**Background**

Warehouses that store pallets on low stands want to move them without a forklift and its driver. They need a low driverless robot that drives under a stand, lifts the pallet clear, carries it along aisles shared with people, and can turn it against its own body. It is sold through dealers, whose fitters look after it on site.

**Goals**

- Carry 1000 kg, on pallets of up to 1.2 x 1.2 m. The load's centre lies up to 0.9 m above the floor and up to 100 mm off the robot's centre.
- Raise the load in 5 s, and turn it half a turn in 5 s.
- Travel at 1.8 m/s empty and 1.2 m/s laden.
- Work for 8 hours on one charge.
- Let one fitter change a worn drive wheel or the battery with hand tools, with the load surface in place.
- Let people push a stopped robot out of the way.

**Constraints**

- The stands leave 950 mm between their legs. The pallet's underside is 295 to 310 mm above the floor, and must rise at least 20 mm clear of the stand.
- Empty, the robot turns on the spot within a 1.2 m circle. It weighs no more than 250 kg.
- Floors are dry, dusty concrete, with steps of up to 5 mm at the joints.
- Code labels lie on the floor and under the middle of each pallet.
- Existing chargers have two contacts, 46 mm apart and 85 mm above the floor, and give 30 A to batteries of the 48 V class.
- ISO 3691-4 applies.
- The maker, a steel fabricator with a small assembly hall, builds 500 a year. It has no press tools or large closed moulds, and nobody on the line to adjust parts by feel.

# The design

**What the stand leaves us**

The lowest pallet is 295 mm up. I set the lowered load face at 275, which leaves 20 mm. A stroke of 61 mm brings it to 336, which is 26 above the highest stand.

From the top down, the stack is a 5 mm pad, a 12 mm load plate, a 30 mm slewing ring and a 12 mm upper frame plate, faced to 10 under the ring. The frame plate's underside is at 218 and the chassis deck at 35. The lift, motors and battery share the 183 mm between them.

In plan the body is a circle of radius 524 cut by two flats. The skirt makes it 828 wide, so 61 mm is free at each leg. With the bumpers it turns within 1086 mm. A rectangle of that length and width would sweep almost 1370.

**Grip without springs**

Laden, the robot weighs about 1.2 t; empty, 195 kg. Drive wheels fixed to the chassis would hang free over a dip. Sprung wheels fail on the joints: pulling the front castors over a 5 mm step takes about 2.2 kN, hence 3.7 kN on the wheels at a friction of 0.6. Springs that strong would lift the empty robot, which weighs only 1.9 kN, off its castors.

So each drive wheel shares a rocker with a rear castor, and its grip rises with the load. The pivot is 180 mm behind the axle and the castor's swivel 365. Going forward, the two wheels carry about 37 % of the weight (440 kg), and in reverse 33 %. Buffers end the swing at 2 degrees, 6 mm at the wheel.

The front castors stand 230 mm apart on one bridge. Either can carry the centred front share, 375 kg, alone within its 500 kg rating, so I need no equalising beam. The price is a narrow base. With the rockers free, the tipping lines lie about 230 mm to the side and 180 to the rear. With the load 100 mm aft and 0.9 m high, a castor lifts at about 1.2 m/s², so the laden robot is held to 0.5 m/s².

That acceleration takes 600 N, and rolling about 120 N: 36 N m a wheel. A 1 kW servo with a 15:1 hub reducer gives 45 N m rated and 130 peak, and 2.1 m/s at 3000 rpm. The reducer's own bearings take 8 kN, against about 3 kN from the wheel.

**A lift that folds flat**

Four screw jacks would fit the height, but they must be kept in step across the middle of the robot, and need guides against a tall load's side push. One parallelogram of 95 mm links is simpler, but a level push cannot start it from flat. From 12 degrees up, a rise of 61 mm would carry the load some 43 mm along the robot.

I stack two parallelograms, so that their travel along the robot cancels. Two 180 mm centring links keep the upper frame within 3 mm of plumb. Two eccentric cams with 20 mm throw push the middle frame through ring followers on ball bearings. Both ends of the stroke are dead centres, where the load asks no torque of the shaft.

The lifted weight is about 10.3 kN. Over 61 mm and 172 degrees of cam, that is 628 J / 3.0 rad = 209 N m on average. I estimate the peak at 360, and at 405 to 455 with friction, still to be tested. A 100:1 planetary reducer rated 120 N m and a 20:80 gear pair give 470 N m. At 45 degrees a second the stroke takes about 4 s.

Pivots are 20 mm hardened pins in dry composite bushes, so they need no grease in the dust. The camshaft is 42CrMo4 in sealed spherical roller bearings, which accept its bending.

**Turning a tonne**

A pallet 1.2 m square has an inertia of about 240 kg m². Half a turn in 5 s needs 0.5 rad/s², or 120 N m. A 400 W servo, a 25:1 right-angle reducer and a 20-tooth pinion on the ring's 160 teeth give 215 N m and 90 degrees a second.

Nobody should have to set that mesh. The ring's seat is faced after welding, the reducer's pilot is cut in the same set-up, and two dowels jigged from the pilot place the ring.

The load plate overhangs the ring's bolts by 166 mm. At 12 mm thick, with the load spread over the outer pads, it sees about 30 MPa. In aluminium it weighs 15 kg; steel would add 28 to the lifted mass.

**A frame from cut plate**

At 500 a year, with a fabricator's shop, the chassis and both lift frames are mostly 8 mm laser-cut S355 on a 5 mm floor. Tabs in slots place most plates, so the weldment largely jigs itself. Pivot holes are reamed in line after welding. Gears, pins and cams are case-hardened 16MnCr5.

**Skins and gaps**

The covers are thermoformed 3 mm ABS on open moulds, so corners are soft and holes are cut afterwards. The black covers are bonded behind the silver ones and end under the top cover's rim, so each end pulls straight off.

A shield rises with the upper frame, 4.5 mm under the load plate. A bellows joins it to the top cover, and keeps fingers and most of the dust out of the linkage. But the raised plate's rim stands 65 mm over the cover's well, and closes to 4 as it sinks. It can crush a hand, so it needs a safety edge that stops the lowering, which isn't in the model yet.

**Eyes, stops and current**

Two safety scanners look out of the front corners, and a depth camera watches the floor ahead. One code camera looks down. Another looks up through the ring's bore; it stays with the frame, so it needs no slip ring. Three stop buttons and two bumper edges go to a bought safety controller.

The scanners do not see the flanks or the rear. Reversing must therefore be held to 0.05 m/s; the program's notes still allow 0.1. Laden, the robot then needs 2.5 mm to brake at 0.5 m/s² and 5 for a response of 0.1 s, so that it should stop within the rear edge's depth of 12 to 17 mm; this is to be tested.

The battery is lithium iron phosphate, 51.2 V and 40 Ah, or 2.05 kWh. It stands low at the rear, just ahead of the charging contacts. Motors, reducers, ring, castors, sensors and drives are bought.

**Cables, assembly and service**

Cables run in a channel over each wheel, along the cross tube and between the spines. Only the loop to the upper frame and the wheel motors' first spans flex.

The front castors, most units on the floor and the rockers go in first, then the camshaft unit, the links and frames, the ring, the electrics, the top cover and the load plate. The end covers, the wheels and the side panels come last. Each end cover is wired on the bench and ends in one plug.

With the robot jacked up, a wheel comes off with one side panel and eight screws. For the battery, the right panel, the rear cover and its plug, and a two-screw gate come off, its leads are unplugged, and it slides out backward.

**Check against the brief**

- **1000 kg, 100 mm off centre:** missed, as one front castor can be loaded beyond its rating; the frame is to be tested. The rear rib and the side bars arching over the wheel motors are the most stressed, at an estimated 250 and 215 MPa against 355. The welds there are loaded at every lift, so they must also be worked out for fatigue, and the plates thickened where they fall short.
- **Stand:** met for entry, with 20 mm above and 61 each side. The lift clears it by 26 mm as drawn, which leaves 6 for sag and tyre squash; to be tested laden.
- **Lift in 5 s, half turn in 5 s:** the turn has the torque, 215 N m against 120, but is missed at the 0.3 m/s that the program allows corners in turns on the spot: a pallet's corners, 0.85 m out, then take 9 s. The added scanners must first make a faster turn safe. The lift takes about 4 s, but its torque margin is thin, up to 455 N m of the 470 rated; to be tested.
- **Speed:** met laden, 1.5 m/s against 1.2. Empty, the drives reach 2.0 against 1.8, but the castors are rated for only 6 km/h, or 1.67 m/s. Their maker must confirm 2.0 at the empty load, or all four must be a faster type.
- **5 mm steps:** missed from rest with the load 100 mm forward, where the front castors ask for about 3.2 kN, or 160 N m a wheel against a peak of 130. With the load centred they ask for about 110 N m and a friction of 0.6, which is marginal. To be tested rolling. More torque would only spin the wheels, so after a stop at a joint the controller must back the robot off 150 mm at 0.05 m/s and take the joint at 0.3, which 0.5 m/s² reaches in 90 mm: its 1.2 t then carry 54 J, and raising 550 kg by 5 mm takes 27. The program has no such move so far.
- **8 hours:** to be tested. With 10 % of the charge held back, the battery allows 230 W on average. Rolling laden at 1.2 m/s takes 144 and the electronics some 60, before losses and lifts, so the buyer must be asked for the duty cycle and the sum completed.
- **Turning circle:** met, 1086 mm.
- **Mass:** 195 kg budgeted, to be weighed. It may come out some 25 kg heavier, still under 250.
- **Wheel and battery change:** met; the load plate stays on.
- **Pushing by hand:** a button frees the wheel brakes only. The effort is to be tested.
- **Labels and charger:** met. The upper camera sees about 160 mm of the load face, the lower about 118 of the floor, and the contacts are 46 mm apart at 85.
- **Dust:** bearings are sealed and the bushes run dry, but the two open gear pairs need grease; to be tested in service.
- **ISO 3691-4:** missed at the raised plate's rim, which can crush a hand, and at the flanks and rear, which no scanner sees; the rest is to be assessed. Someone there can be struck as the robot or its pallet turns, so two more safety scanners must watch from the rear corners, and all four slots must run on along the sides, or the black covers would still hide anyone beside the wheels. The slots have to be worked out round the posts and cables there. The model below has none of the changes I ask for here, and must not be released without the scanners, the plate's safety edge, the stronger castors and the weld sums.
- **500 a year without press tools, closed cover moulds or adjusting by feel:** the processes chosen meet all but the rate, which isn't shown. The many welded plates cost labour, and the hours for some two robots a working day have to be added up.

The miss on the front castors stays open. With the load 100 mm forward, the front castors carry 550 kg between them, so one alone would then pass its rating. Braking at 0.5 m/s² adds some 80, so both must be a heavier type, rated for at least 650 kg each, and its fit under the bridge has to be worked out.

design.py (build123d, millimetres) builds the pieces and their assembly, and ends with product, the parts list, where each made piece names the folder of its shop programs. Its other words: bodies: what moves as one, the first standing still; joins: how the copies of a body hold; joints: a tree, each at 0 in the pose drawn; stops: copies that meet at the end of a range; loops: pins that close a linkage; couples: gears, screws, belts and cables; rolls: how it runs on the floor; cables: drawn only; order: each copy with the way it comes from, and how far; show: about six seconds of the product at work; along: threaded on before the wire is fixed; slings: cloth or cord fast to two bodies; carries: the load of its use; yearly: how many are made in a year; spec: the ratings, loads, sizes and flows of such a product; turn: leaves its place by turning; drives: what moves each axis; tools: tool points with their payload; unit: two parts of one bought reducer or screw. Part 1 of 5:

FILE: design.py
"""Low-profile lifting robot for 1000 kg. -y is forward, +x the robot's left, z up; the plate is lowered."""

import functools
import math

from build123d import *


SIDES = (1, -1)  # left, right
CLEAR = {3: 3.4, 4: 4.5, 5: 5.5, 6: 6.6, 8: 9, 10: 11, 12: 13.5}  # ISO 273 clearance holes
PITCH = {3: 0.5, 4: 0.7, 5: 0.8, 6: 1, 8: 1.25, 10: 1.5, 12: 1.75}  # ISO 261 coarse threads
KEYS = {16: (5, 5, 3, 2.3), 20: (6, 6, 3.5, 2.8), 30: (8, 7, 4, 3.3), 40: (12, 8, 5, 3.3)}  # DIN 6885 by shaft: width, height, depth in shaft and hub
CLIPS = {30: (28.6, 1.5, 1.6, 5, 3.5), 80: (76.5, 2.5, 2.65, 8.6, 7.4)}  # DIN 471 by shaft: groove, ring, slot, lug, back
LEAD = 0.5  # lead-in chamfers
EDGE_BREAK = 0.5  # on the cut edges of floor and load plate, for the hand, and as a lead-in for the tabs


def polar(r, degrees):
    return r * math.cos(math.radians(degrees)), r * math.sin(math.radians(degrees))


def circle_of(diameter, count, first=0):
    return [polar(diameter / 2, first + k * 360 / count) for k in range(count)]


def corners_of(width, height):
    return [(i * width / 2, j * height / 2) for i in SIDES for j in SIDES]


# Skin: a circle cut by two flats. Rows are (height, inset from the wall, how far the rear leans in, blend radius).
BOW_R, HALF_W, CORNER_R = 524, 406, 45
WALL, BOND, SEAM = 3, 0.1, 1  # formed ABS, glue line, gap between covers
SKIRT_Z, SHELL_TOP, SLOT_Z, RIM_Z, TOP_Z = 32, 193, 204, 238, 266
FLARE, FLARE_Z, LEAN_Z, LEAN = 8, (40, 60), 120, 0.3  # the rear leans 0.3 mm a mm above LEAN_Z
BLACK, GROOVE, BAND_TOP, LAP = WALL + BOND, 13, RIM_Z - 2, 15  # the black covers lie behind the silver ones and end under the top cover's rim, so each pulls straight off
STEP_Z = 202
BACK = LEAN * (STEP_Z - LEAN_Z)
SHELL_ROWS = ((10, -FLARE, 0, 0), (FLARE_Z[0], -FLARE, 0, 10), (FLARE_Z[1], 0, 0, 20), (LEAN_Z, 0, 0, 100), (220, 0, LEAN * (220 - LEAN_Z), 0))
BAND_ROWS = ((150, BLACK, LEAN * (150 - LEAN_Z), 0), (STEP_Z, BLACK, BACK, 5), (STEP_Z + 7, GROOVE, BACK, 6), (275, GROOVE, BACK, 0))
FASCIA_KNEE, FASCIA_TILT = 197, 13
FASCIA_ROWS = ((40, BLACK, 0, 0), (FASCIA_KNEE, BLACK, 0, 30), (270, BLACK + (270 - FASCIA_KNEE) * math.tan(math.radians(FASCIA_TILT)), 0, 0))
TOP_ROWS = ((226, 8, BACK, 0), (256, 11, BACK, 17), (TOP_Z, 40, BACK, 0))  # a soft shoulder, for the sheet to draw over
WELL_Z, FLANGE_Z = 254, 246  # the well leaves the laden plate room to sag, and its floor takes the bellows
WELL_ROWS = ((TOP_Z + 4, -460, 0, 0), (WELL_Z, -398, 0, 40), (WELL_Z, -389, 0, 10), (FLANGE_Z, -377, 0, 10), (FLANGE_Z, -200, 0, 0))  # the hollow under the plate
WELL_RIM_R = 6  # where the hollow meets the shoulder, for the sheet to draw over
OPENING_R = 327
FRONT_SEAM, REAR_SEAM = -335, 322
CHIN_Z, SWEEP_X = 76, (290, 346)  # the silver front rises past the stop buttons
SLOT_X = 190  # the lidar slots begin here
LIGHT_X, LIGHT_Z, LIGHT_SLANT = (6, 168), (206, 226), (12, 18)
LENS_L, LENS_H, LENS_T = 174, 28, 2
POCKET_Z, POCKET_MOUTH, POCKET_BACK, POCKET_Y = 146, (94, 76), (76, 62), -461
POCKET_SCREWS, POCKET_EYE = ((21, 0), (0, 13), (-21, 0), (0, -13)), 14
RECESS_TURN, RECESS_Z, RECESS_MOUTH, RECESS_BACK, RECESS_DEEP = -15, 143, (54, 50), (42, 40), 9
BUTTON_D, BUTTON_HOLE = 19, 19.25
STOP_TURN, STOP_Z, STOP_HOLE, STOP_NOTCH = 37.5, 131, 22.3, (3.2, 1.8)  # IEC 60947-5-1 panel hole, with its notch against turning
CUP_D, CUP_LIP, CUP_LIP_T, CUP_WALL = 60, 64, 1.5, 2
CUP_DEEP = 22  # the latched head stands 12 out of its cup, for the fingers that twist it free
REAR_STOP_TURN, REAR_STOP_Z = -135.5, 147  # a third stop button, beside the reset and brake release buttons
BUMPER_R, BUMPER_Z, BUMPER_TURN, BUMPER_LEAD_TURN = 543, (43, 56), 47, 27
FRONT_SCREW_TURNS, REAR_SCREW_TURNS = (17, -17), (158, -158, 135, -135)  # from the nose
BACKING_TURNS = (44, -44)  # tabs that back the shell when a stop button is struck
SERVICE_Z, RESET_TURN, RELEASE_TURN, SOCKET_TURN = 95, -162, -153, 170  # reset and brake release buttons, and the socket for a hand charger
SOCKET_D, SOCKET_L, SOCKET_HOLE = 22, 30, 22.25
ISOLATOR_TURN, ISOLATOR_Z, KNOB_D, KNOB_HOLE = 153, 123, 40, 52  # the isolator's handle stands in the rear shell, and its body above the castor's sweep
TOP_HOLE, TOP_WASHER = 8, (5.3, 15, 2)  # the top cover floats 1.5 mm each way under thick washers
END_SCREW_Z, SIDE_SCREW_Y, SIDE_SCREW_Z = 84, 178, 71
DOCK_Z, DOCK_WINDOW = 85, (100, 42)

# Load plate
PLATE_D, PLATE_HOLE, PLATE_T, PLATE_Z = 784, 180, 12, 258
OUTER_PAD, INNER_PAD = (270, 384, 12, 5, 8), (93, 262, 4, 2, 16)  # radii, count, thickness, gap
INNER_PAD_TURN = 30  # the four long grooves run on between the outer pads
HOME_Y = 150  # home sensor and its target

# Chassis: welded from laser-cut plate
FLOOR_Z, FLOOR_T, RIB_T = 30, 5, 8
DECK = FLOOR_Z + FLOOR_T
TAB_L, TAB_DEEP, TAB_PLAY = 30, 4, 0.4  # ribs, lugs and beams are located by tabs in the floor and the upper plate
SPINE_X, SPINE_TOP, SPINE_TABS = 88, 90, (-250, -30, 140)
WALL_X, WALL_TABS, WALL_END = 270, (-290, -210), -108  # the posts of the centring links
FRONT_RIB, MID_RIB, REAR_RIB = (-339, WALL_X + RIB_T / 2, 106), (-118, WALL_X - RIB_T / 2, 95), (196, 263, 85)  # y, half length, top
RIB_TABS = (-225, 0, 225)
CROSS_TUBE = (50, 30, 3, 690)  # behind the rear rib, it carries the rockers' lugs: width, height, wall, length
TUBE_Y, TUBE_TOP = REAR_RIB[0] + (RIB_T + CROSS_TUBE[0]) / 2, DECK + CROSS_TUBE[1]
MID_T, MID_CROWN = 10, (160, 205, 120)  # the middle rib takes the posts' moment unbroken over the spines: thickness; its crown's half width at top and foot, and top
BRIDGE_T, BRIDGE_X, BRIDGE_Y = 8, 206, -458  # carries the front castors
COVER_TAB, TONGUE_W = (26, 58, 5), 14  # width, height, thickness; the tongue stands in a notch in the floor
SIDE_STAY, STAY_FOOT, STAY_SCREWS = (22, 133, 4), 42, (18, 34)  # screwed on, so that the reamer and the pins have a free way to the lugs
COVER_POST, POST_D, WALL_SCREW_Y = (218, 262), 12, -208  # the top cover's flange is screwed to two posts and to the post plates
RAIL_R, RAIL_W, RAIL_T, RAIL_Z = 450, 20, 12, 248  # a rail bears the top cover's nose, and one its tail
RAIL_TURNS, PILLAR_AF = (23, 53), 8  # each stands on two hexagon pillars and two posts
RAIL_PAD, RAIL_PAD_TURNS = (452, 10, 4, 20), (11.5, 38)  # foam, pressed to about 3: radius, width, thickness, degrees
WHEEL_WINDOW = (284, 92)  # x from, half length; open to the side, where the wheel comes off
EYE_HOLE = 80  # for the floor camera

# Cable ways; edge trim and cable ties are left out
DUCT, DUCT_Z = (120, 34), 62  # the tunnel between the spines passes the cross ribs here
RISER = (64, -376)  # and rises to the boards: width, and how far forward
CHANNEL, CHANNEL_T, CHANNEL_X, CHANNEL_Z, CHANNEL_POST_Y = (66, 280, 22), 2, 353, 216, 120  # over each wheel
TIE_SLOT, TIE_PITCH, TIE_HOLE, TROUGH_TIES = (3, 8), 80, 8, (-200, -110, 100, 200)  # the trough is the cross tube's top, behind the rear rib
LOOP_XS, LOOP_TIES, LOOP_W, LOOP_Z = (74, 148), (145, 170), 30, 102  # the upper frame's cables hang in a loop from a moving tab to a fixed one

# Running gear
WHEEL_D, WHEEL_W, TRACK, RIM_D = 200, 50, 690, 185
AXLE_Z = WHEEL_D / 2
ROCKER_X, ROCKER_T, ROCKER_Y, ROCKER_SWING = 301, 12, 180, 2  # half of each pivot's load goes to its drive wheel
HUB_X = ROCKER_X + ROCKER_T / 2
SPIGOT_D, SPIGOT_L, HUB_BOLTS, HUB_FLANGE = 100, 24, 122, 12  # the reducer's fixed side
HUB_D, HUB_COLLAR, RIM_BOLTS, RIM_SEAT, HUB_RATIO = 120, 150, 136, 25, 15  # its turning side
RIM_FROM = TRACK / 2 - WHEEL_W / 2 - HUB_X
RIM_SINK, TREAD_KEY = 6.5, (8, 6, 2)  # the tread keys into two grooves: from each face, wide, deep
TREAD_PEGS = (24, 6, 5)  # and into a ring of holes, which carry the torque beside the bond: count, across, deep
BOSS_D, BOSS_L, ROCKER_PIN_D, ROCKER_BUSH_D, BUSH_FLANGE = 45, 56, 25, 28, 1.5
LUG_OFF = BOSS_L / 2 + BUSH_FLANGE + 0.5 + RIB_T / 2
KEEPER_T, KEEPER_GROOVE, KEEPER_SCREWS = 4, 19, ((20, 9), (20, -9))
BUFFER_D, BUFFER_H, BUFFER_YS = 25, 20, (-108, 298)
CASTOR_H, CASTOR_WHEEL, CASTOR_TREAD, CASTOR_TRAIL = 100, 80, 28, 25  # one front castor bears the whole front share
CASTOR_PLATE, CASTOR_BOLTS = (100, 80, 8), (80, 60)
FRONT_CASTOR, REAR_CASTOR = (115, -418), (238, 365)
CASTOR_HOLES = (150, 152)
SERVO_80, SERVO_60 = (80, 70, 90, 19, 5), (60, 50, 70, 14, 4)  # servo flanges: square, pilot, bolt circle, shaft, screw
WHEEL_MOTOR_L, LIFT_MOTOR_L, TURN_MOTOR_L, MOTOR_FLANGE = 165, 150, 125, 8  # with brake and encoder

# Lift: two parallelograms, one on the other, straightened by two eccentric cams
LINK_X, LINK_Y, LINK_L, LINK_T, LINK_W, EYE_R = 237, 160, 95, 20, 28, 18
BASE_Z, KNEE_Z, UPPER_Z = 58, (110, 146), 198  # pivots
LIFT_EYE_R = (KNEE_Z[1] - KNEE_Z[0]) / 2 - 1  # two lift links stand eye over eye in each knee's fork
LINK_ANGLE = math.degrees(math.asin((KNEE_Z[0] - BASE_Z) / LINK_L))
LINK_RUN = polar(LINK_L, LINK_ANGLE)[0]
PIN_D, BUSH_D, PIN_PLAY, PIN_HEAD, PIN_NOSE, LUG_R = 20, 23, 0.04, (34, 3), (3, 1), 19  # the nose's length and taper
PIN_SCREW_R, PULLER = 15, (8, 14)  # one M4 screw keeps each pin; a thread in its head draws it
SCREW_TURNS = {"knee": 0, "base": 90, "front upper": -20, "rear upper": 200, "rod": 270, "post": 180, "stay": 0}  # where that screw stands, from +y
BUSH_PRESS = 0.06  # wrapped bushes are sold so much over their H7 seats
FLOAT = 2  # beside each link. Flanged bushes fill it to 0.5 at both eyes of the left lift links, which guide the frames; every other link floats at one eye
CHEEK = LINK_T / 2 + FLOAT + RIB_T / 2  # from a link's middle to that of each plate beside it
CLEVIS = 2 * CHEEK + RIB_T
FRONT_TUBE, REAR_TUBE = (-75, 168, 40, 4), (126, 128, 30, 3)  # y, z, size, wall
TUBE_L = 2 * LINK_X + CLEVIS  # the sawn ends lie flush with the outer side bars, and place them
ARCH_YS, ARCH_Z, ARCH_R = (-74, -34, 49), 152, (55, 25)  # the side bars' arch clears the wheel motor with the rocker on its buffer, and leaves a land under the front tube's weld
FORK_SPACER_AT, REAMER_WAY = (-180, 140), 24  # a spacer sets each pair of side bars; the follower lugs are reamed through them
STAY_X, STAY_L, STAY_POST = WALL_X + CHEEK, 180, (-150, 221)  # centring links
STAY_ANGLE = math.degrees(math.asin((STAY_POST[1] - UPPER_Z) / STAY_L))
STAY_Y = STAY_POST[0] + polar(STAY_L, STAY_ANGLE)[0]
SPACER_AT, SPACER_SIZE = (-195, 220), 30
CAM_Y, CAM_Z, THROW, CAM_D, CAM_TURN = -215, 120, 20, 80, 172
ROD_X, ROD_L, ROD_RISE, ROD_R = 186, 120, 28, 63  # ring followers on ball bearings
ROD_ANGLE = math.degrees(math.asin(ROD_RISE / (ROD_L - THROW)))
ROD_PIN = (CAM_Y + polar(ROD_L - THROW, ROD_ANGLE)[0], CAM_Z + ROD_RISE)
LOBE = (CAM_Y - polar(THROW, ROD_ANGLE)[0], CAM_Z - polar(THROW, ROD_ANGLE)[1])
BLOCK_X, BLOCK_T, BLOCK_Z, BLOCK_HALF, BLOCK_SCREW_Y, BLOCK_DOWEL_Y = 96, 32, 60, 72, 56, 28  # the dowels take the cams' thrust
ROLLER_BEARING, BALL_BEARING = (45, 85, 28), (CAM_D, 110, 16)  # the sealed 22209, which is 5 wider than the open one, and ISO 15 61916 with C3 play, as both its rings are pressed
JOURNAL, CAM_JOURNAL, ROD_SEAT = ROLLER_BEARING[0] + 0.02, CAM_D + 0.01, BALL_BEARING[1] - 0.03  # m5, k5 and N7
FIXED_SEAT, FLOATING_SEAT = (ROLLER_BEARING[1] - 0.03, ROLLER_BEARING[2]), (ROLLER_BEARING[1] + 0.02, ROLLER_BEARING[2] + 1)  # N7; H7 with end play
SHAFT_COLLAR, GEAR_SEAT, CAM_SEAT = 53, 40, 30
GEAR_X, GEAR_FROM, CAM_X, CAM_L, SHAFT_END = 132, 2, 168, 37, 210  # the teeth begin GEAR_FROM along the hub
CAM_FLANGE, KEY_L = (88, ROD_X - BALL_BEARING[2] / 2 - CAM_X), 32
LIFT_MODULE, GEAR_TEETH, LIFT_PINION_TEETH, GEAR_W, PINION_W, LIFT_RATIO = 2, 80, 20, 28, 32, 100
LIFT_CENTRES, MOTOR_ANGLE = LIFT_MODULE * (GEAR_TEETH + LIFT_PINION_TEETH) / 2, 150
MOTOR_OFF = polar(LIFT_CENTRES, MOTOR_ANGLE)
EAR_T, LIFT_REDUCER = 12, (90, 105, 60, 70, 20, 6)  # body, length, pilot, bolt circle, shaft, screw
PINION_FROM = EAR_T + 4  # from the reducer's face
HOOD_T, HOOD_YS, HOOD_Z, HOOD_FOOT_Y, HOOD_SLOPE = 2, (-334, -128), 206, -349, 48  # a guard over the lift's gears; a driver passes its sloped corner
SENSOR_R, SENSOR_L, SENSOR_GAP = 57, 70, 2  # M12 x 1 inductive sensors
SENSOR_ANGLES = (180 + ROD_ANGLE, 180 + ROD_ANGLE - CAM_TURN)  # each sees the cam's flange over the last 40 degrees, as a check on the absolute encoder
FRAME_Z, FRAME_T, FRAME_HALF, FRAME_HOLE, BEAM_TAB_Y = 218, 12, (LINK_X + CLEVIS / 2, 192), 360, 120  # upper frame
RING_SEAT_D, FACING, HOOP = 450, 2, (8, 25)  # the ring's seat is faced after welding, and a hoop stiffens it
FIXTURE_HOLES = corners_of(410, 300)  # hold it down for that, and the floor while its edges are broken
FRAME_TOP = FRAME_Z + FRAME_T
RING_Z = FRAME_TOP - FACING

# Turntable
TURN_MODULE, RING_TEETH, TURN_PINION_TEETH, TURN_RATIO = 3, 160, 20, 25
RING_BORE, RING_RACE, RING_H, INNER_BOLTS, OUTER_BOLTS, RING_SINK = 384, 428, 26, 404, 452, 9
RING_DOWEL, BLOCK_DOWEL = (6, 16), (10, 24)  # ISO 2338
TURN_ANGLE, TURN_CENTRES = 128, TURN_MODULE * (RING_TEETH + TURN_PINION_TEETH) / 2
TURN_AT = polar(TURN_CENTRES, TURN_ANGLE)
TURN_REDUCER, TURN_DROP, TURN_INPUT = (70, 128, 52, 62, 16, 5), 93, 55  # right-angle; its input lies TURN_DROP below its face
TURN_PINION_FROM, TURN_PINION_W, TURN_HUB_L = 14, 24, 20
GUARD_R, GUARD_H, GUARD_SCREWS, GUARD_WRAP = (36, 48), 20, (-65, 65), 118  # its ends come within 4 of the ring's teeth
DISC_D, DISC_T, DISC_SCREWS = 382, 2, 370  # closes the ring's bore
UPWARD_Z, HANGER, HANGER_SCREWS = 163, (46, 55, 76, 2), 132  # the upward camera hangs 81 under the load: its back; the hanger's width, leg, end, thickness
PANE_HOLE, PANE = 100, (112, 3)  # lets its 90 degree field through
SHIELD_R, SHIELD_T, SHIELD_Z = (248, 380), 1.5, 252  # rises with the upper frame, a finger-proof 4.5 under the plate
SHIELD_POINTS, SHIELD_LUG = corners_of(2 * LINK_X, 350) + [(0, s * 256) for s in SIDES], (20, 526)  # its spacers, and the lugs for the middle two
BELLOWS_R, BELLOWS_PLIES, BELLOWS_T = (350, 374), 8, 0.4  # closes the gap between that shield and the top cover; drawn folded

# Electrics
TRAY_T, TRAY_Z, TRAY_X, TRAY_Y, TRAY_TOP = 2, 118, 180, (-454, -354), 228
TRAY_SCREWS = [(s * 171, y) for s in SIDES for y in (-436, -364)]
TRAY_WINDOWS, TRAY_WINDOW_Z = ((0, 140), (126, 84), (-126, 84)), (162, 74)  # x and width; height of their middle, and theirs
BOARD, BOARD_HOLES, BOARD_AT, BOARD_T = (120, 80), (112, 72), (-100, -399), 1.6
LAMP_BOARD, LAMP_HOLES, LAMP_AT = (156, 20), 146, (88, 216)
PLUG_ROW, PLUG_H = 32, 7  # JST XH headers stand in two rows; each pin-out has a pin count of its own
CONTROL_PLUGS = {"supply": (-39, 1), "coil": (-23, 1), "sounder": (-12, 1), "top": (1, 1), "bottom": (15, 1), "computer": (31, 1),
                 "button": (-40, -1), "right lamp": (-8, -1), "left lamp": (6, -1), "link": (34, -1)}  # x and row
SAFETY_ROWS = (("link", "front cover", "right lidar", "left lidar"), ("supply", "right drives", "right speed", "rear cover", "precharge", "contactor", "left speed", "left drives"))  # its front and rear sockets
SAFETY_PLUGS = {name: (40 * row - 20, 104 / len(names) * ((len(names) - 1) / 2 - k)) for row, names in enumerate(SAFETY_ROWS) for k, name in enumerate(names)}
LAMP_PLUG = (0, -10)
STANDOFF_D, BOARD_STANDOFF, LAMP_STANDOFF = 4.2, 8, 16
BATTERY, BATTERY_Y, BATTERY_FOOT = (310, 192, 175), 356, 4
FOAM, FOAM_PRESSED, FOAM_X = (40, 22, 6), 4.5, 115  # pads under the straps and on the tray's lip
BATTERY_SOCKETS, BATTERY_PLUGS = ("data", "charge plus", "charge minus", "hand charge", "plus", "minus"), (44, 120)  # pitch and height
BAY_T, BAY_X, BAY_Z, SHELF_X, SHELF_Y, BAY_LIP = 2.5, 160, 143, 300, (284, 406), (280, 45)  # battery tray, its two shelves and its front lip
BAY_Y = (BATTERY_Y - BATTERY[1] / 2 - FOAM_PRESSED, BATTERY_Y + BATTERY[1] / 2)  # from the lip to the gate
BAY_SCREWS = [(x, BATTERY_Y + y) for x, y in corners_of(200, 140)]
STRAP_T, STRAP_W, STRAP_X, STRAP_YS = 2, 24, 175, (BATTERY_Y - 75, BATTERY_Y + 77)
BATTERY_TOP = DECK + BAY_T + BATTERY[2]
GATE_T, GATE_X, GATE_H, GATE_SCREW, GATE_SLOT = 6, 150, 46, (66, 483), 10  # pushes the battery into the lip's pads, and comes off with the charging block
GATE_Y, GATE_TOP = BAY_Y[1], DECK + GATE_T
UNIT_FOOT = 3  # bought units stand on a flange with two M4 screws; length, width, height
DRIVE, COMPUTER, CONVERTER, RADIO, SOUNDER = (140, 80, 32), (140, 130, 46), (110, 70, 30), (100, 56, 26), (90, 70, 36)
CONTACTOR, FUSE_BLOCK, PRECHARGE, SAFETY = (70, 42, 58), (116, 84, 26), (70, 36, 28), (130, 80, 45)
COVER_SOCKET, COVER_PLUG, PLUG_NOSE, PLUG_SCREWS, PLUG_Z = (70, 22, 36), (48, 30, 26), (26, 20, 8), 38, 20  # each end cover's leads end in one plug, behind the right panel
ISOLATOR, ISOLATOR_R, ISOLATOR_T, ISOLATOR_SCREWS = (52, 58, 30), 510, 5, ((19, -22), (-19, -22))  # behind a welded plate
PORT_XS, PORT_Z, CONVERTER_XS = (-54, -38, -22, 22, 38, 54), 36, (-24, -8, 8, 24)  # sockets of computer and converter
DRIVE_YS, DRIVE_Z, DRIVE_SCREWS = (-170, -258), 115, corners_of(68, DRIVE[0] - 10)
DRIVE_PLUGS = {"supply": (-18, -44), "motor": (18, -44), "bus in": (-18, -6), "bus out": (18, -6), "encoder": (18, 32), "inputs": (-18, 32)}
FLOOR_UNITS = {"computer": (COMPUTER, 0, 116), "sounder": (SOUNDER, -152, 98), "main contactor": (CONTACTOR, 364, 314), "precharge": (PRECHARGE, 370, 226),
               "front socket": (COVER_SOCKET, -330, -308), "rear socket": (COVER_SOCKET, -358, 226)}
SHELF_UNITS = {"fuse block": (FUSE_BLOCK, 232, 345), "converter": (CONVERTER, -200, 350), "radio": (RADIO, -270, 345)}
CROSS_UNITS = {"charge contactor": (CONTACTOR, -108, 484), "safety controller": (SAFETY, 100, -404)}  # along x, on the gate and the electronics tray
LIDAR_AT, LIDAR_D, LIDAR_SCREW = (340, -335), 56, 35
LIDAR_DROP, LIDAR_TILT = 8, 1.5  # the beam leaves low in the slot, at 210, and dips: it is under 200 from 170 ahead of the bumper
SHELF_Z, SHELF_T, SHELF_BACK, SHELF_WALL, SHELF_SCREWS = 199, 3, -292, ((188, -470), (250, -292)), (-326, -304)  # floor and end wall of each slot
EYE_PLATE, EYE_SCREWS = (200, 50, 3), 30  # carries the floor camera
DOCK, DOCK_Y, DOCK_SCREW_X, DOCK_WASHER = (120, 28, 74), 502, 52, (5.3, 15, 1)
CONTACT, CONTACT_X, CONTACT_SINK = (38, 30, 6), 23, 3
SLEEVE, CABLE_LUG = (6.4, 10, DOCK[1] - CONTACT_SINK), (11, 2, 20.5, 6.8)  # the contact screws clamp metal only; palm, its thickness, reach, barrel
CLINCH = {4: (5.4, 7.9), 5: (6.4, 8.7)}  # self-clinching nuts: hole and body
EARTH_AT = (-165, 470)  # antistatic strap


# ---------------------------------------------------------------- shared features

ON_Z = (Align.CENTER, Align.CENTER, Align.MIN)
UNDER_Z = (Align.CENTER, Align.CENTER, Align.MAX)
X, Y, Z = Vector(1, 0, 0), Vector(0, 1, 0), Vector(0, 0, 1)


def at(point, z_dir=Z, x_dir=None):
    """A place whose z points along z_dir."""
    z_dir = Vector(z_dir)
    return Location(Plane(origin=point, z_dir=z_dir, x_dir=x_dir or (Y if abs(z_dir.X) > 0.99 else X)))


def on_bow(turn, z, r=BOW_R):
    """A place on the bow, so many degrees left of the nose: z points out, y up."""
    x, y = polar(1, turn - 90)
    return at((r * x, r * y, z), (x, y, 0), (-y, x, 0))


def outline(*corners, mode=Mode.ADD):
    """A polygon in the open sketch; a third number rounds that corner."""
    face = Face(Wire.make_polygon([c[:2] for c in corners]))
    for x, y, r in (c for c in corners if len(c) > 2):
        face = face.fillet_2d(r, [face.vertices().sort_by_distance((x, y, 0))[0]])
    add(face, mode=mode)


def holes(d, points):
    with Locations(*points):
        Circle(d / 2, mode=Mode.SUBTRACT)


def window(point, width, height, r):
    with Locations(point):
        RectangleRounded(width, height, r, mode=Mode.SUBTRACT)


def tapped(d, depth, places):
    """Blind threads, with the core drilled three pitches deeper."""
    with Locations(*places):
        Cylinder(d / 2, depth, align=UNDER_Z, mode=Mode.SUBTRACT)
        Cylinder(round(d - PITCH[d], 1) / 2, depth + 3 * PITCH[d], align=UNDER_Z, mode=Mode.SUBTRACT)


def turned(*profile):
    """Revolves a half section (radius, z) about z."""
    revolve(Face(Wire.make_polygon([(r, 0, z) for r, z in profile])), Axis.Z)


def hub_keyway(d, length):
    """Along z, toward +x."""
    Box(d / 2 + KEYS[d][3], KEYS[d][0], length, align=(Align.MIN, Align.CENTER, Align.MIN), mode=Mode.SUBTRACT)


def teeth(module, count, backlash=0.1):
    """A spur gear's face, 20 degrees, with a tooth on +x."""
    pitch = module * count / 2
    base, root, tip = pitch * math.cos(math.radians(20)), pitch - 1.25 * module, pitch + module
    involute = lambda r: math.tan(a := math.acos(min(base / r, 1))) - a
    half = lambda r: math.degrees((math.pi * module / 2 - backlash) / (2 * pitch) + involute(pitch) - involute(r))
    start, step, edges = max(base, root), 360 / count, []
    for k in range(count):
        spot = lambda r, side, k=k: polar(r, k * step + side * half(r))
        for side in SIDES:
            edges.append(Edge.make_three_point_arc(spot(start, side), spot((start + tip) / 2, side), spot(tip, side)))
            if root < base:
                edges.append(Edge.make_line(spot(root, side), spot(start, side)))
        edges.append(Edge.make_three_point_arc(spot(tip, -1), polar(tip, k * step), spot(tip, 1)))
        edges.append(Edge.make_three_point_arc(spot(root, 1), polar(root, (k + 0.5) * step), spot(root, -1, k + 1)))
    return Face(Wire(edges))


def meshing(angle, wheel_turn, wheel_teeth, pinion_teeth):
    """How far a pinion that stands at this angle from its wheel is turned to mesh."""
    return angle + 180 + (((angle - wheel_turn) * wheel_teeth / 360) % 1 + 0.5) * 360 / pinion_teeth


# ---------------------------------------------------------------- skin and covers

def plan(inset, back=0):
    r, w = BOW_R - inset, HALF_W - inset
    y = math.sqrt(r * r - w * w)
    with BuildSketch(mode=Mode.PRIVATE) as sketch:
        with BuildLine():
            ThreePointArc((-w, -y), (0, -r), (w, -y))
            Line((w, -y), (w, y - back))
            ThreePointArc((w, y - back), (0, r - back), (-w, y - back))
            Line((-w, y - back), (-w, -y))
        make_face()
        fillet(sketch.vertices(), CORNER_R - inset)
    return sketch.face()


def runs(rows, wall):
    """The profile through the rows, moved in by wall: straights of two points (inset, back, z) and blends of three."""
    points = []
    for k, (z, inset, back, r) in enumerate(rows):
        near = rows[max(k - 1, 0):k + 2]
        leans = [math.atan2(b[1] - a[1], b[0] - a[0]) for a, b in zip(near, near[1:])]
        lean, turn = sum(leans) / len(leans), leans[-1] - leans[0]
        mitre = wall / math.cos(turn / 2)
        points.append((Vector(inset + mitre * math.cos(lean), back, z - mitre * math.sin(lean)), r - math.copysign(wall, turn)))
    out, last = [], points[0][0]
    for (a, _), (p, r), (b, _) in zip(points, points[1:], points[2:]):
        u, v = (p - a).normalized(), (b - p).normalized()
        half = math.radians(u.get_angle(v)) / 2
        reach = r * math.tan(half)
        out += [(last, p - u * reach), (p - u * reach, p + (v - u).normalized() * (r / math.cos(half) - r), p + v * reach)]
        last = p + v * reach
    return [*out, (last, points[-1][0])]


@functools.cache
def skin(rows, wall=0):
    """The solid inside a cover's outer face, or inside its wall."""
    zones = []
    for run in runs(rows, wall):
        faces = [plan(p.X, p.Y).moved(Pos(0, 0, p.Z)) for p in run]
        rise = run[-1] - run[0]
        zones.append(Solid.extrude(faces[0], rise) if abs(rise.X) + abs(rise.Y) < 1e-6 else Solid.make_loft([f.outer_wire() for f in faces]))
    return zones[0].fuse(*zones[1:])


def hollow(place, mouth, back, deep, wall):
    """A drafted pocket behind a place, grown by wall."""
    with BuildPart(mode=Mode.PRIVATE) as pocket:
        for z in (-deep - wall, 15):
            with BuildSketch(Plane(place).offset(z)):
                RectangleRounded(*(m + (m - b) * z / deep + 2 * wall * math.hypot(1, (m - b) / deep / 2) for m, b in zip(mouth, back)), 6 + wall)
        loft()
        fillet(pocket.faces().sort_by(Axis(place))[0].edges(), 3 + wall)
    return pocket.part


@functools.cache
def fascia_body(wall=0):
    with BuildPart(mode=Mode.PRIVATE) as body:
        add(skin(FASCIA_ROWS, wall))
        for turn, z, mouth, back, deep in ((0, POCKET_Z, POCKET_MOUTH, POCKET_BACK, BOW_R - BLACK + POCKET_Y), (RECESS_TURN, RECESS_Z, RECESS_MOUTH, RECESS_BACK, RECESS_DEEP)):
            place = on_bow(turn, z, BOW_R - BLACK)
            add(hollow(place, mouth, back, deep, wall), mode=Mode.SUBTRACT)
            bow = body.faces().filter_by(GeomType.CYLINDER).sort_by(SortBy.AREA)[::-1].filter_by(lambda f: f.center().Y < 0)[0]
            fillet(bow.inner_wires().sort_by_distance(place.position)[0].edges(), WALL + 1.5 - wall)
    return body.part


@functools.cache
def top_body(wall=0):
    with BuildPart(mode=Mode.PRIVATE) as body:
        add(skin(TOP_ROWS, wall))
        with BuildSketch(Plane.XZ):
            with BuildLine():
                well = [[(-p.X, p.Z) for p in run] for run in runs(WELL_ROWS, wall)]
                for run in well:
                    (Line if len(run) == 2 else ThreePointArc)(*run)
                Polyline(well[-1][-1], (0, well[-1][-1][1]), (0, well[0][0][1]), well[0][0])
            make_face()
        revolve(axis=Axis.Z, mode=Mode.SUBTRACT)
        fillet(body.edges(Select.NEW), WELL_RIM_R - wall)
    return body.part


def front_shell_trim():
    """Seen from the front."""
    with BuildSketch(mode=Mode.PRIVATE) as trim:
        outline((-BOW_R, SKIRT_Z), (BOW_R, SKIRT_Z), (BOW_R, SHELL_TOP), (SWEEP_X[1], SHELL_TOP, 35), (SWEEP_X[0], CHIN_Z, 45),
                (-SWEEP_X[0], CHIN_Z, 45), (-SWEEP_X[1], SHELL_TOP, 35), (-BOW_R, SHELL_TOP))
    return trim.face()


def fascia_trim():
    """Seen from the front: down behind the silver chin, up between the lidar slots, with the two light windows."""
    with BuildSketch(mode=Mode.PRIVATE) as trim:
        half = [(SWEEP_X[0] + 45, CHIN_Z - LAP, 10), (SWEEP_X[1] + 30, SHELL_TOP - LAP, 10), (BOW_R, SHELL_TOP - LAP), (BOW_R, SLOT_Z), (SLOT_X, SLOT_Z, 4), (SLOT_X, BAND_TOP)]
        outline(*half, *((-c[0], *c[1:]) for c in half[::-1]))
        for s in SIDES:
            outline((s * LIGHT_X[0], LIGHT_Z[0], 3.5), (s * (LIGHT_X[1] - LIGHT_SLANT[1]), LIGHT_Z[0], 12), (s * (LIGHT_X[1] + 4), LIGHT_Z[1], 3.5),
                    (s * (LIGHT_X[0] + LIGHT_SLANT[0]), LIGHT_Z[1], 14), mode=Mode.SUBTRACT)
    return trim.face()


def pierce(d, places, deep=20):
    with Locations(*places):
        Cylinder(d / 2, 2 * deep, mode=Mode.SUBTRACT)


def keep(x, y, z):
    """Trims the open part to a box."""
    with Locations((min(x), min(y), min(z))):
        Box(*(max(v) - min(v) for v in (x, y, z)), align=Align.MIN, mode=Mode.INTERSECT)


WIDE = (-600, 600)
STOP_PLACES = [on_bow(s * STOP_TURN, STOP_Z) for s in SIDES]
REAR_STOP = Pos(0, -LEAN * (REAR_STOP_Z - LEAN_Z)) * on_bow(REAR_STOP_TURN, REAR_STOP_Z) * Rot(X=math.degrees(math.atan(polar(LEAN, REAR_STOP_TURN)[0])))
FRONT_SCREWS = [on_bow(turn, END_SCREW_Z, BOW_R - BLACK) for turn in FRONT_SCREW_TURNS]
REAR_SCREWS = [on_bow(turn, END_SCREW_Z) for turn in REAR_SCREW_TURNS]
SIDE_SCREWS = [at((s * HALF_W, k * SIDE_SCREW_Y, SIDE_SCREW_Z), s * X, s * Y) for s in SIDES for k in SIDES]
BUMPER_LEADS = [on_bow(turn + BUMPER_LEAD_TURN, sum(BUMPER_Z) / 2) for turn in (0, 180)]
POCKET = on_bow(0, POCKET_Z, -POCKET_Y)
RECESS = on_bow(RECESS_TURN, RECESS_Z, BOW_R - BLACK - RECESS_DEEP)
RESET, RELEASE, SOCKET = (on_bow(turn, SERVICE_Z) for turn in (RESET_TURN, RELEASE_TURN, SOCKET_TURN))
KNOB = on_bow(ISOLATOR_TURN, ISOLATOR_Z)
POST_POINTS = [(s * COVER_POST[0], COVER_POST[1]) for s in SIDES]
TOP_SCREWS = [(s * WALL_X, WALL_SCREW_Y) for s in SIDES] + POST_POINTS


def make_front_shell():
    with BuildPart() as shell:
        add(skin(SHELL_ROWS))
        add(skin(SHELL_ROWS, WALL), mode=Mode.SUBTRACT)
        extrude(Plane.XZ.offset(-FRONT_SEAM + SEAM / 2) * front_shell_trim(), 250, dir=-Y, mode=Mode.INTERSECT)
        pierce(CUP_D + 2 * BOND, STOP_PLACES)
        pierce(6, BUMPER_LEADS[:1])  # the bumper's lead
    return shell.part


def make_fascia():
    with BuildPart() as fascia:
        add(fascia_body())
        add(fascia_body(WALL), mode=Mode.SUBTRACT)
        extrude(Plane.XZ.offset(-FRONT_SEAM + SEAM / 2) * fascia_trim(), 250, dir=-Y, mode=Mode.INTERSECT)
        pierce(CUP_D + 2 * BOND, STOP_PLACES)
        pierce(CLEAR[5], FRONT_SCREWS)
        pierce(BUTTON_HOLE, [RECESS])
        pierce(POCKET_EYE, [POCKET])
        pierce(CLEAR[3], [POCKET * Pos(p) for p in POCKET_SCREWS])
    return fascia.part


def make_rear_shell():
    with BuildPart() as shell:
        add(skin(SHELL_ROWS))
        add(skin(SHELL_ROWS, WALL), mode=Mode.SUBTRACT)
        keep(WIDE, (REAR_SEAM + SEAM / 2, WIDE[1]), (SKIRT_Z, SHELL_TOP))
        with BuildSketch(Plane(on_bow(180, DOCK_Z))):  # for the charging contacts
            RectangleRounded(*DOCK_WINDOW, 6)
        extrude(amount=20, both=True, mode=Mode.SUBTRACT)
        pierce(CLEAR[5], REAR_SCREWS)
        pierce(6, BUMPER_LEADS[1:])
        pierce(BUTTON_HOLE, [RESET, RELEASE])
        pierce(SOCKET_HOLE, [SOCKET])
        pierce(KNOB_HOLE, [KNOB])
        pierce(CUP_D + 2 * BOND, [REAR_STOP])
    return shell.part


def make_rear_band():
    with BuildPart() as band:
        add(skin(BAND_ROWS))
        add(skin(BAND_ROWS, WALL), mode=Mode.SUBTRACT)
        keep(WIDE, (REAR_SEAM + SEAM / 2, WIDE[1]), (SHELL_TOP - LAP, BAND_TOP))
    return band.part


@functools.cache
def make_left_panel():
    with BuildPart() as panel:
        add(skin(SHELL_ROWS))
        add(skin(SHELL_ROWS, WALL), mode=Mode.SUBTRACT)
        keep((0, WIDE[1]), (FRONT_SEAM + SEAM / 2, REAR_SEAM - SEAM / 2), (SKIRT_Z, SHELL_TOP))
        pierce(CLEAR[5], SIDE_SCREWS[:2])
    return panel.part


@functools.cache
def make_left_band():
    with BuildPart() as band:
        add(skin(BAND_ROWS))
        add(skin(BAND_ROWS, WALL), mode=Mode.SUBTRACT)
        keep((0, WIDE[1]), (FRONT_SEAM + SEAM / 2, REAR_SEAM - SEAM / 2), (SHELL_TOP - LAP, BAND_TOP))
    return band.part


def other_hand(left):
    with BuildPart() as right:
        mirror(left, about=Plane.YZ)
    return right.part


def make_right_panel():
    return other_hand(make_left_panel())


def make_right_band():
    return other_hand(make_left_band())


def make_top_cover():
    with BuildPart() as cover:
        add(top_body())
        add(top_body(WALL), mode=Mode.SUBTRACT)
        keep(WIDE, WIDE, (RIM_Z, TOP_Z + 1))
        pierce(2 * OPENING_R, [(0, 0, FLANGE_Z)])
        pierce(TOP_HOLE, [(x, y, FLANGE_Z) for x, y in TOP_SCREWS])
    return cover.part


def arc_slot(r, width, half):
    """In the open sketch, so many degrees each way from +x."""
    SlotArc(Edge.make_three_point_arc(*(polar(r, turn) for turn in (-half, 0, half))), width)


RAIL_HOLES = [polar(RAIL_R, s * turn) for turn in RAIL_TURNS for s in SIDES]
RAILS = [Pos(0, 0, RAIL_Z) * Rot(Z=turn) for turn in (-90, 90)]
FRONT_PILLARS, REAR_PILLARS = ([(s * RAIL_HOLES[0][1], k * RAIL_HOLES[0][0]) for s in SIDES] for k in (-1, 1))
RAIL_POSTS = [(s * RAIL_HOLES[2][1], k * RAIL_HOLES[2][0]) for k in (-1, 1) for s in SIDES]


def make_cover_rail():
    with BuildPart() as rail:
        with BuildSketch():
            arc_slot(RAIL_R, RAIL_W, RAIL_TURNS[1])
        extrude(amount=RAIL_T)
        with Locations(*((x, y, RAIL_T) for x, y in RAIL_HOLES)):
            CounterSinkHole(CLEAR[5] / 2, 1.12 * 5, counter_sink_angle=90)
    return rail.part


def make_rail_pad():
    """Sponge rubber, drawn free; z = 0 is its glued face."""
    r, width, thickness, degrees = RAIL_PAD
    with BuildPart() as foam:
        with BuildSketch():
            arc_slot(r, width, degrees / 2)
        extrude(amount=thickness)
    return foam.part


LENS_Z = sum(LIGHT_Z) / 2
LENS_AT_R = BOW_R - BLACK - (LENS_Z - FASCIA_KNEE) * math.tan(math.radians(FASCIA_TILT)) - (WALL + BOND) / math.cos(math.radians(FASCIA_TILT))
LENS_R = LENS_AT_R / math.cos(math.radians(FASCIA_TILT))
LENS_TURN = math.degrees((LENS_L / 2 + 1) / LENS_AT_R)


def make_light_lens():
    """An opal strip, bent hot to lie behind its window; z points out of its middle."""
    half = math.degrees(LENS_L / 2 / LENS_R)
    with BuildPart() as lens:
        with BuildSketch(Plane.XZ):
            with Locations((0, -LENS_R)):
                Circle(LENS_R)
                Circle(LENS_R - LENS_T, mode=Mode.SUBTRACT)
            outline((0, -LENS_R), *((x, z - LENS_R) for x, z in (polar(2 * LENS_R, 90 - s * half) for s in SIDES)), mode=Mode.INTERSECT)
        extrude(amount=LENS_H / 2, both=True)
    return lens.part


def make_stop_cup():
    """Sinks a stop button into the corner; z = 0 is under its lip."""
    r, floor = CUP_D / 2, CUP_LIP_T - CUP_DEEP
    with BuildPart() as cup:
        turned((STOP_HOLE / 2, floor - CUP_WALL), (r - LEAD, floor - CUP_WALL), (r, floor - CUP_WALL + LEAD), (r, 0), (CUP_LIP / 2, 0), (CUP_LIP / 2, CUP_LIP_T - LEAD),
               (CUP_LIP / 2 - LEAD, CUP_LIP_T), (r - CUP_WALL + 1, CUP_LIP_T), (r - CUP_WALL, CUP_LIP_T - 1), (r - CUP_WALL, floor), (STOP_HOLE / 2, floor))
        with Locations((0, 0, floor)):
            Box(STOP_HOLE / 2 + STOP_NOTCH[1], STOP_NOTCH[0], CUP_WALL, align=(Align.MIN, Align.CENTER, Align.MAX), mode=Mode.SUBTRACT)
    return cup.part


def make_bumper():
    """A rubber switch edge, stuck on the flare of the skirt."""
    flare = lambda z: BOW_R + BOND + FLARE * (FLARE_Z[1] - z) / (FLARE_Z[1] - FLARE_Z[0])
    with BuildPart() as bumper:
        with BuildSketch(Plane.XZ.rotated((0, 0, -90 - BUMPER_TURN))):
            outline((flare(BUMPER_Z[0]), BUMPER_Z[0]), (BUMPER_R, BUMPER_Z[0], 6), (BUMPER_R, BUMPER_Z[1], 6), (flare(BUMPER_Z[1]), BUMPER_Z[1]))
        revolve(axis=Axis.Z, revolution_arc=2 * BUMPER_TURN)
        ends = [f for f in bumper.faces().filter_by(GeomType.PLANE) if abs(f.normal_at().Z) < 0.5]
        fillet([e for f in ends for e in f.edges().sort_by(SortBy.LENGTH) if abs(e.length - math.hypot(BUMPER_Z[1] - BUMPER_Z[0], flare(BUMPER_Z[0]) - flare(BUMPER_Z[1]))) > 0.01], 4)
    return bumper.part


def make_left_lidar_shelf():
    """Floor, slanted end wall and back of the slot; it lies on the left post."""
    (x0, y0), (x1, y1) = SHELF_WALL
    along = Vector(x1 - x0, y1 - y0, 0)
    wall = bent(SHELF_T, SHELF_T, (1, SHELF_T / 2), (-1.5 * SHELF_T, SHELF_T / 2), (-1.5 * SHELF_T, RIM_Z - 2 - SHELF_Z))
    with BuildPart() as shelf:
        with BuildSketch():
            add(plan(BLACK + WALL + 3))
            outline((x0, y0), (x1, y1), (HALF_W - GROOVE, y1, 5), (HALF_W - GROOVE, WIDE[0]), (x0 + 3 * along.Y / along.length * 50, y0 - 3 * along.X / along.length * 50), mode=Mode.INTERSECT)
            holes(LIDAR_D + 1, [LIDAR_AT])
            holes(CLEAR[3], [(LIDAR_AT[0] + s * LIDAR_SCREW, LIDAR_AT[1]) for s in SIDES])
            holes(CLEAR[4], [(WALL_X, y) for y in SHELF_SCREWS])
        extrude(amount=SHELF_T)
        with BuildSketch(Plane((x1, y1, 0), x_dir=along.cross(Z), z_dir=-along)):
            add(wall)
        extrude(amount=along.length)
        with BuildSketch(Plane((HALF_W - GROOVE - 6, y1, 0), x_dir=-Y, z_dir=-X)):
            add(wall)
        extrude(amount=HALF_W - GROOVE - 10 - x1)
    return shelf.part


def make_right_lidar_shelf():
    return other_hand(make_left_lidar_shelf())


def bent(t, r, *middle):
    """The section of a sheet whose middle runs through these points, with bends of inner radius r."""
    path = [Vector(p) for p in middle]
    normals = [Z.cross(b - a).normalized() for a, b in zip(path, path[1:])]
    sides = []
    for side in SIDES:
        corners = [tuple(path[0] + normals[0] * side * t / 2)[:2]]
        for p, m, n in zip(path[1:], normals, normals[1:]):
            corners.append((*tuple(p + (m + n) * side * t / 2 / (1 + m.dot(n)))[:2], r if m.cross(n).Z * side > 0 else r + t))
        sides.append([*corners, tuple(path[-1] + normals[-1] * side * t / 2)[:2]])
    with BuildSketch(mode=Mode.PRIVATE) as section:
        outline(*sides[0], *sides[1][::-1])
    return section.face()


# ---------------------------------------------------------------- load plate

PLATE_SCREWS = circle_of(OUTER_BOLTS, 12, 15)


def plate_edges():
    """The rim and the centre opening."""
    with BuildSketch(mode=Mode.PRIVATE) as edges:
        Circle(PLATE_D / 2)
        holes(PLATE_HOLE, [(0, 0)])
    return edges.face()


def make_load_plate():
    with BuildPart() as plate:
        extrude(plate_edges(), PLATE_T, dir=Z)
        chamfer(plate.edges().filter_by(Plane.XY), EDGE_BREAK)
        with Locations((0, HOME_Y, PLATE_T)):
            Hole(6 / 2)
        with Locations(*((x, y, PLATE_T) for x, y in PLATE_SCREWS)):
            CounterSinkHole(CLEAR[8] / 2, 1.12 * 8, counter_sink_angle=90)
    return plate.part


def pad(inner, outer, count, thickness, gap, screws=()):
    with BuildPart() as rubber:
        with BuildSketch() as sector:
            Circle(outer)
            Circle(inner, mode=Mode.SUBTRACT)
            outline((0, 0), (2 * outer, 0), polar(2 * outer, 360 / count), mode=Mode.INTERSECT)
            for turn in (0, 360 / count):
                Rectangle(4 * outer, gap, rotation=turn, mode=Mode.SUBTRACT)
            fillet(sector.vertices(), 4)
            if screws:
                holes(19, screws)
        extrude(amount=thickness)
    return rubber.part


def make_outer_pad():
    return pad(*OUTER_PAD)


def make_inner_pad():
    return pad(*INNER_PAD, PLATE_SCREWS[:len(PLATE_SCREWS) // INNER_PAD[2]])


# ---------------------------------------------------------------- chassis

FRONT_CASTORS = [(s * FRONT_CASTOR[0], FRONT_CASTOR[1]) for s in SIDES]

REAR_CASTORS = [(s * REAR_CASTOR[0], REAR_CASTOR[1]) for s in SIDES]
BLOCK_MID = BLOCK_X + BLOCK_T / 2
BLOCK_DOWELS = [(0, s * BLOCK_DOWEL_Y) for s in SIDES]
HOOD_X = -GEAR_X - GEAR_W / 2
HOOD_FEET = [(HOOD_X, HOOD_FOOT_Y, CASTOR_H + BRIDGE_T), (HOOD_X, MID_RIB[0], MID_CROWN[2])]
CHEEKS = [s * LINK_X + k * CHEEK for s in SIDES for k in SIDES]
STAY_CHEEKS = [s * STAY_X + k * CHEEK for s in SIDES for k in SIDES]


def unit_screws(size, x, y):
    """Units on the floor and the shelves lie along y."""
    return [(x, y + s * (size[0] / 2 - 5)) for s in SIDES]


def cross_screws(name):
    size, x, y = CROSS_UNITS[name]
    return [(along, y) for _, along in unit_screws(size, 0, x)]


def pin_seats(*pins):
    """Through a cheek of the lift, for each pin (y, z, kind): its bore with a lead-in on both faces, and the thread of its screw."""
    for y, z, kind in pins:
        with Locations(*(at((s * RIB_T / 2, y, z), s * X) for s in SIDES)):
            CounterSinkHole(PIN_D / 2, PIN_D / 2 + LEAD, counter_sink_angle=90)
        if kind:
            with Locations(at(Vector(0, y, z) + Vector(0, *polar(PIN_SCREW_R, SCREW_TURNS[kind])), X)):
                Hole(4 / 2)


FRONT_TAB_R, SHELL_TAB_R = (math.sqrt((r - WALL) ** 2 - (COVER_TAB[0] / 2) ** 2) for r in (BOW_R - BLACK, BOW_R))
COVER_TABS = [on_bow(turn, 0, FRONT_TAB_R) for turn in FRONT_SCREW_TURNS] + [on_bow(turn, 0, SHELL_TAB_R) for turn in REAR_SCREW_TURNS + BACKING_TURNS]
SIDE_STAYS = [place * Pos(0, -SIDE_SCREW_Z, -WALL) for place in SIDE_SCREWS]
STAY_POINTS = [(s * (HALF_W - WALL - inset), k * SIDE_SCREW_Y) for s in SIDES for k in SIDES for inset in STAY_SCREWS]
ISOLATOR_PLATE = on_bow(ISOLATOR_TURN, 0, ISOLATOR_R)
LIDAR_SHELF = Pos(0, LIDAR_AT[1], SHELF_Z) * Rot(X=LIDAR_TILT) * Pos(0, -LIDAR_AT[1])
CHANNEL_POINTS = [(s * CHANNEL_X, k * CHANNEL_POST_Y) for s in SIDES for k in SIDES]
GATE_POINTS = [(s * GATE_SCREW[0], GATE_SCREW[1]) for s in SIDES]


def slots(places, t=RIB_T, turn=0):
    """For the tabs of plates that lie along y, or so many degrees from it."""
    with Locations(*places):
        Rectangle(t + TAB_PLAY, TAB_L + TAB_PLAY, rotation=turn, mode=Mode.SUBTRACT)


def floor_edges():
    """The outline, the openings, and the slots and holes that tabs and posts stand in."""
    with BuildSketch(mode=Mode.PRIVATE) as edges:
        add(plan(0))
        holes(EYE_HOLE, [(0, 0)])
        holes(CASTOR_HOLES[0], FRONT_CASTORS)
        holes(CASTOR_HOLES[1], REAR_CASTORS)
        for s in SIDES:
            window((s * HALF_W, 0), 2 * (HALF_W - WHEEL_WINDOW[0]), 2 * WHEEL_WINDOW[1], 30)
            holes(22, [(s * BLOCK_MID, CAM_Y + k * BLOCK_SCREW_Y) for k in SIDES])
        slots([(s * x, y) for s in SIDES for x, tabs in ((SPINE_X, SPINE_TABS), (WALL_X, WALL_TABS)) for y in tabs])
        slots([(x, s * LINK_Y) for x in CHEEKS for s in SIDES])
        for rib, t in ((FRONT_RIB, RIB_T), (MID_RIB, MID_T), (REAR_RIB, RIB_T)):
            slots([(x, rib[0]) for x in RIB_TABS], t, 90)
        with Locations(*(Plane((tab * Pos(0, 0, -COVER_TAB[2])).position, Plane(tab).z_dir, Z) for tab in COVER_TABS)):
            Rectangle(20, TONGUE_W + TAB_PLAY, align=(Align.MIN, Align.CENTER), mode=Mode.SUBTRACT)
        with Locations(Plane((ISOLATOR_PLATE * Pos(0, 0, -ISOLATOR_T / 2)).position, Plane(ISOLATOR_PLATE).z_dir, Z)):
            Rectangle(ISOLATOR_T + TAB_PLAY, TONGUE_W + TAB_PLAY, mode=Mode.SUBTRACT)
        holes(POST_D + TAB_PLAY / 2, POST_POINTS + CHANNEL_POINTS + RAIL_POSTS)
    return edges.face()


def make_floor():
    with BuildPart() as floor:
        extrude(floor_edges(), FLOOR_T, dir=Z)
        chamfer(floor.edges().filter_by(Plane.XY), EDGE_BREAK)
        pierce(CLEAR[8], FIXTURE_HOLES)
        pierce(6, [*GATE_POINTS, *((s * ROCKER_X, y) for s in SIDES for y in BUFFER_YS)])
        pierce(5, [*BAY_SCREWS, *STAY_POINTS, EARTH_AT])
        pierce(4, [p for unit in FLOOR_UNITS.values() for p in unit_screws(*unit)])
    return floor.part


def tabs(places, edge=DECK):
    with Locations(*((p, edge) for p in places)):
        Rectangle(TAB_L, 2 * TAB_DEEP)


def make_spine():
    front, rear = FRONT_RIB[0] + RIB_T / 2, REAR_RIB[0] - RIB_T / 2
    with BuildPart() as spine:
        with BuildSketch(Plane.YZ):
            outline((front, DECK), (rear, DECK), (rear, SPINE_TOP), (front, SPINE_TOP))
            tabs(SPINE_TABS)
            for y in (-72, 72, 140):
                window((y, DUCT_Z), 44, 28, 13)
        extrude(amount=RIB_T / 2, both=True)
        tapped(5, 10, [(0, 0, SPINE_TOP)])
    return spine.part


def cross_rib(half, top):
    outline((-half, DECK), (half, DECK), (half, top), (-half, top))
    tabs(RIB_TABS)


def make_front_rib():
    with BuildPart() as rib:
        with BuildSketch(Plane.XZ):
            cross_rib(*FRONT_RIB[1:])
            window((0, DUCT_Z), *DUCT, 15)
        extrude(amount=RIB_T / 2, both=True)
    return rib.part


def make_middle_rib():
    """It straddles the two spines; its crown, which is in tension, has neither slot nor weld."""
    (_, half, shoulder), (crown, foot, top) = MID_RIB, MID_CROWN
    side = [(half, DECK), (half, shoulder), (foot, shoulder, 12), (crown, top, 30)]
    with BuildPart() as rib:
        with BuildSketch(Plane.XZ):
            outline(*side, *((-c[0], *c[1:]) for c in side[::-1]))
            tabs(RIB_TABS)
            window((0, DUCT_Z), *DUCT, 15)
            with Locations(*((s * SPINE_X, SPINE_TOP) for s in SIDES)):
                Rectangle(RIB_T + TAB_PLAY, 100, align=(Align.CENTER, Align.MAX), mode=Mode.SUBTRACT)
        extrude(amount=MID_T / 2, both=True)
        tapped(5, 10, [(s * (LINK_X - CHEEK), 0, shoulder) for s in SIDES])
        tapped(4, 10, [(HOOD_X, 0, top)])
    return rib.part


def loop_tab(x, root, tie):
    """Holds one leg of the cable loop; its ties lie in the two notches."""
    tip = tie + math.copysign(12, tie - root)
    outline((x - LOOP_W / 2, root), (x + LOOP_W / 2, root), (x + LOOP_W / 2, tip, 4), (x - LOOP_W / 2, tip, 4))
    for s in SIDES:
        window((x + s * LOOP_W / 2, tie), 6, 10, 2)


def make_rear_rib():
    """The computer's cables pass its notch into the trough."""
    with BuildPart() as rib:
        with BuildSketch(Plane.XZ):
            cross_rib(*REAR_RIB[1:])
            window((0, TUBE_TOP + DUCT[1]), DUCT[0] + 10, 2 * DUCT[1], 6)
            holes(TIE_HOLE, [(x, (TUBE_TOP + REAR_RIB[2]) / 2) for x in TROUGH_TIES])
            loop_tab(LOOP_XS[1], REAR_RIB[2], LOOP_TIES[1])
        extrude(amount=RIB_T / 2, both=True)
    return rib.part


def make_cross_tube():
    return box_tube(*CROSS_TUBE)


def make_post_plate():
    """Carries a centring link, two servo drives, the top cover's flange and, on its sloped front edge, a lidar shelf."""
    front, top = FRONT_RIB[0] + RIB_T / 2, FLANGE_Z - WALL
    ledge = lambda y: (y, SHELF_Z + (y - LIDAR_AT[1]) * math.tan(math.radians(LIDAR_TILT)))
    with BuildPart() as plate:
        with BuildSketch(Plane.YZ):
            outline((front, DECK), (WALL_END, DECK), (WALL_END, MID_RIB[2] + 10, 30), (STAY_POST[0] + LUG_R, top, LUG_R - 2), (SPACER_AT[0] - 28, top, 10),
                    (*ledge(SHELF_BACK + 10), 10), ledge(front))
            tabs(WALL_TABS)
            room = PIN_HEAD[0] + 2  # the reamer and the front base and knee pins go in through the plate
            window((-LINK_Y, BASE_Z + 2), room, room + 4, 17)
            window((-LINK_Y - LINK_RUN, sum(KNEE_Z) / 2), room + 8, room + 2 + KNEE_Z[1] - KNEE_Z[0], 15)
            window((DRIVE_YS[0] - 4, sum(KNEE_Z) / 2), 40, 66, 15)
            holes(4, [(y + across, DRIVE_Z + up) for y in DRIVE_YS for across, up in DRIVE_SCREWS])
        extrude(amount=RIB_T / 2, both=True)
        pin_seats((*STAY_POST, None))
        tapped(4, 10, [LIDAR_SHELF * Pos(0, y) for y in SHELF_SCREWS])
        tapped(5, 12, [(0, WALL_SCREW_Y, top)])
    return plate.part


def make_post_cheek():
    y, z = STAY_POST
    with BuildPart() as cheek:
        with BuildSketch(Plane.YZ):
            outline((SPACER_AT[0] - 22, z - LUG_R - 2, 5), (y + LUG_R, z - LUG_R - 2, LUG_R - 2), (y + LUG_R, z + LUG_R, LUG_R - 2), (SPACER_AT[0] - 22, z + LUG_R, 5))
        extrude(amount=RIB_T / 2, both=True)
        pin_seats((*STAY_POST, "post"))
    return cheek.part


def box_tube(width, height, wall, length):
    with BuildPart() as tube:
        with BuildSketch(Plane.YZ):
            RectangleRounded(width, height, 2 * wall)
            RectangleRounded(width - 2 * wall, height - 2 * wall, wall, mode=Mode.SUBTRACT)
        extrude(amount=length / 2, both=True)
    return tube.part


def square_tube(size, wall, length):
    return box_tube(size, size, wall, length)


def make_post_spacer():
    return square_tube(SPACER_SIZE, 3, 2 * CHEEK - RIB_T)


def base_lug(reach):
    """About its pin; it butts on the cross rib behind it."""
    with BuildPart() as lug:
        with BuildSketch(Plane.YZ):
            outline((-LUG_R - 6, DECK - BASE_Z), (reach, DECK - BASE_Z), (reach, LUG_R + 2), (-LUG_R, LUG_R + 2, LUG_R))
            tabs([0], DECK - BASE_Z)
        extrude(amount=RIB_T / 2, both=True)
        pin_seats((0, 0, "base"))
    return lug.part


def make_front_lug():
    return base_lug(MID_RIB[0] - MID_T / 2 + LINK_Y)


def make_rear_lug():
    return base_lug(REAR_RIB[0] - RIB_T / 2 - LINK_Y)


def make_rocker_lug():
    """About the rocker's pin. It stands on the floor and wraps the cross tube; its leg is set back from the line of the rear base pins."""
    front, rear = (TUBE_Y + s * CROSS_TUBE[0] / 2 - ROCKER_Y for s in (-1, 1))
    foot, seat, leg, r = DECK - AXLE_Z, TUBE_TOP - AXLE_Z, front - 24, 24
    with BuildPart() as lug:
        with BuildSketch(Plane.YZ):
            outline((leg, foot), (front, foot), (front, seat), (rear - 6, seat), (rear - 6, seat + 8), (r + 6, r, 15), (-r, r, r - 2), (-r, -12, 15), (leg, seat + 3, 10))
            holes(ROCKER_PIN_D, [(0, 0)])
            holes(6, KEEPER_SCREWS)
        extrude(amount=RIB_T / 2, both=True)
    return lug.part
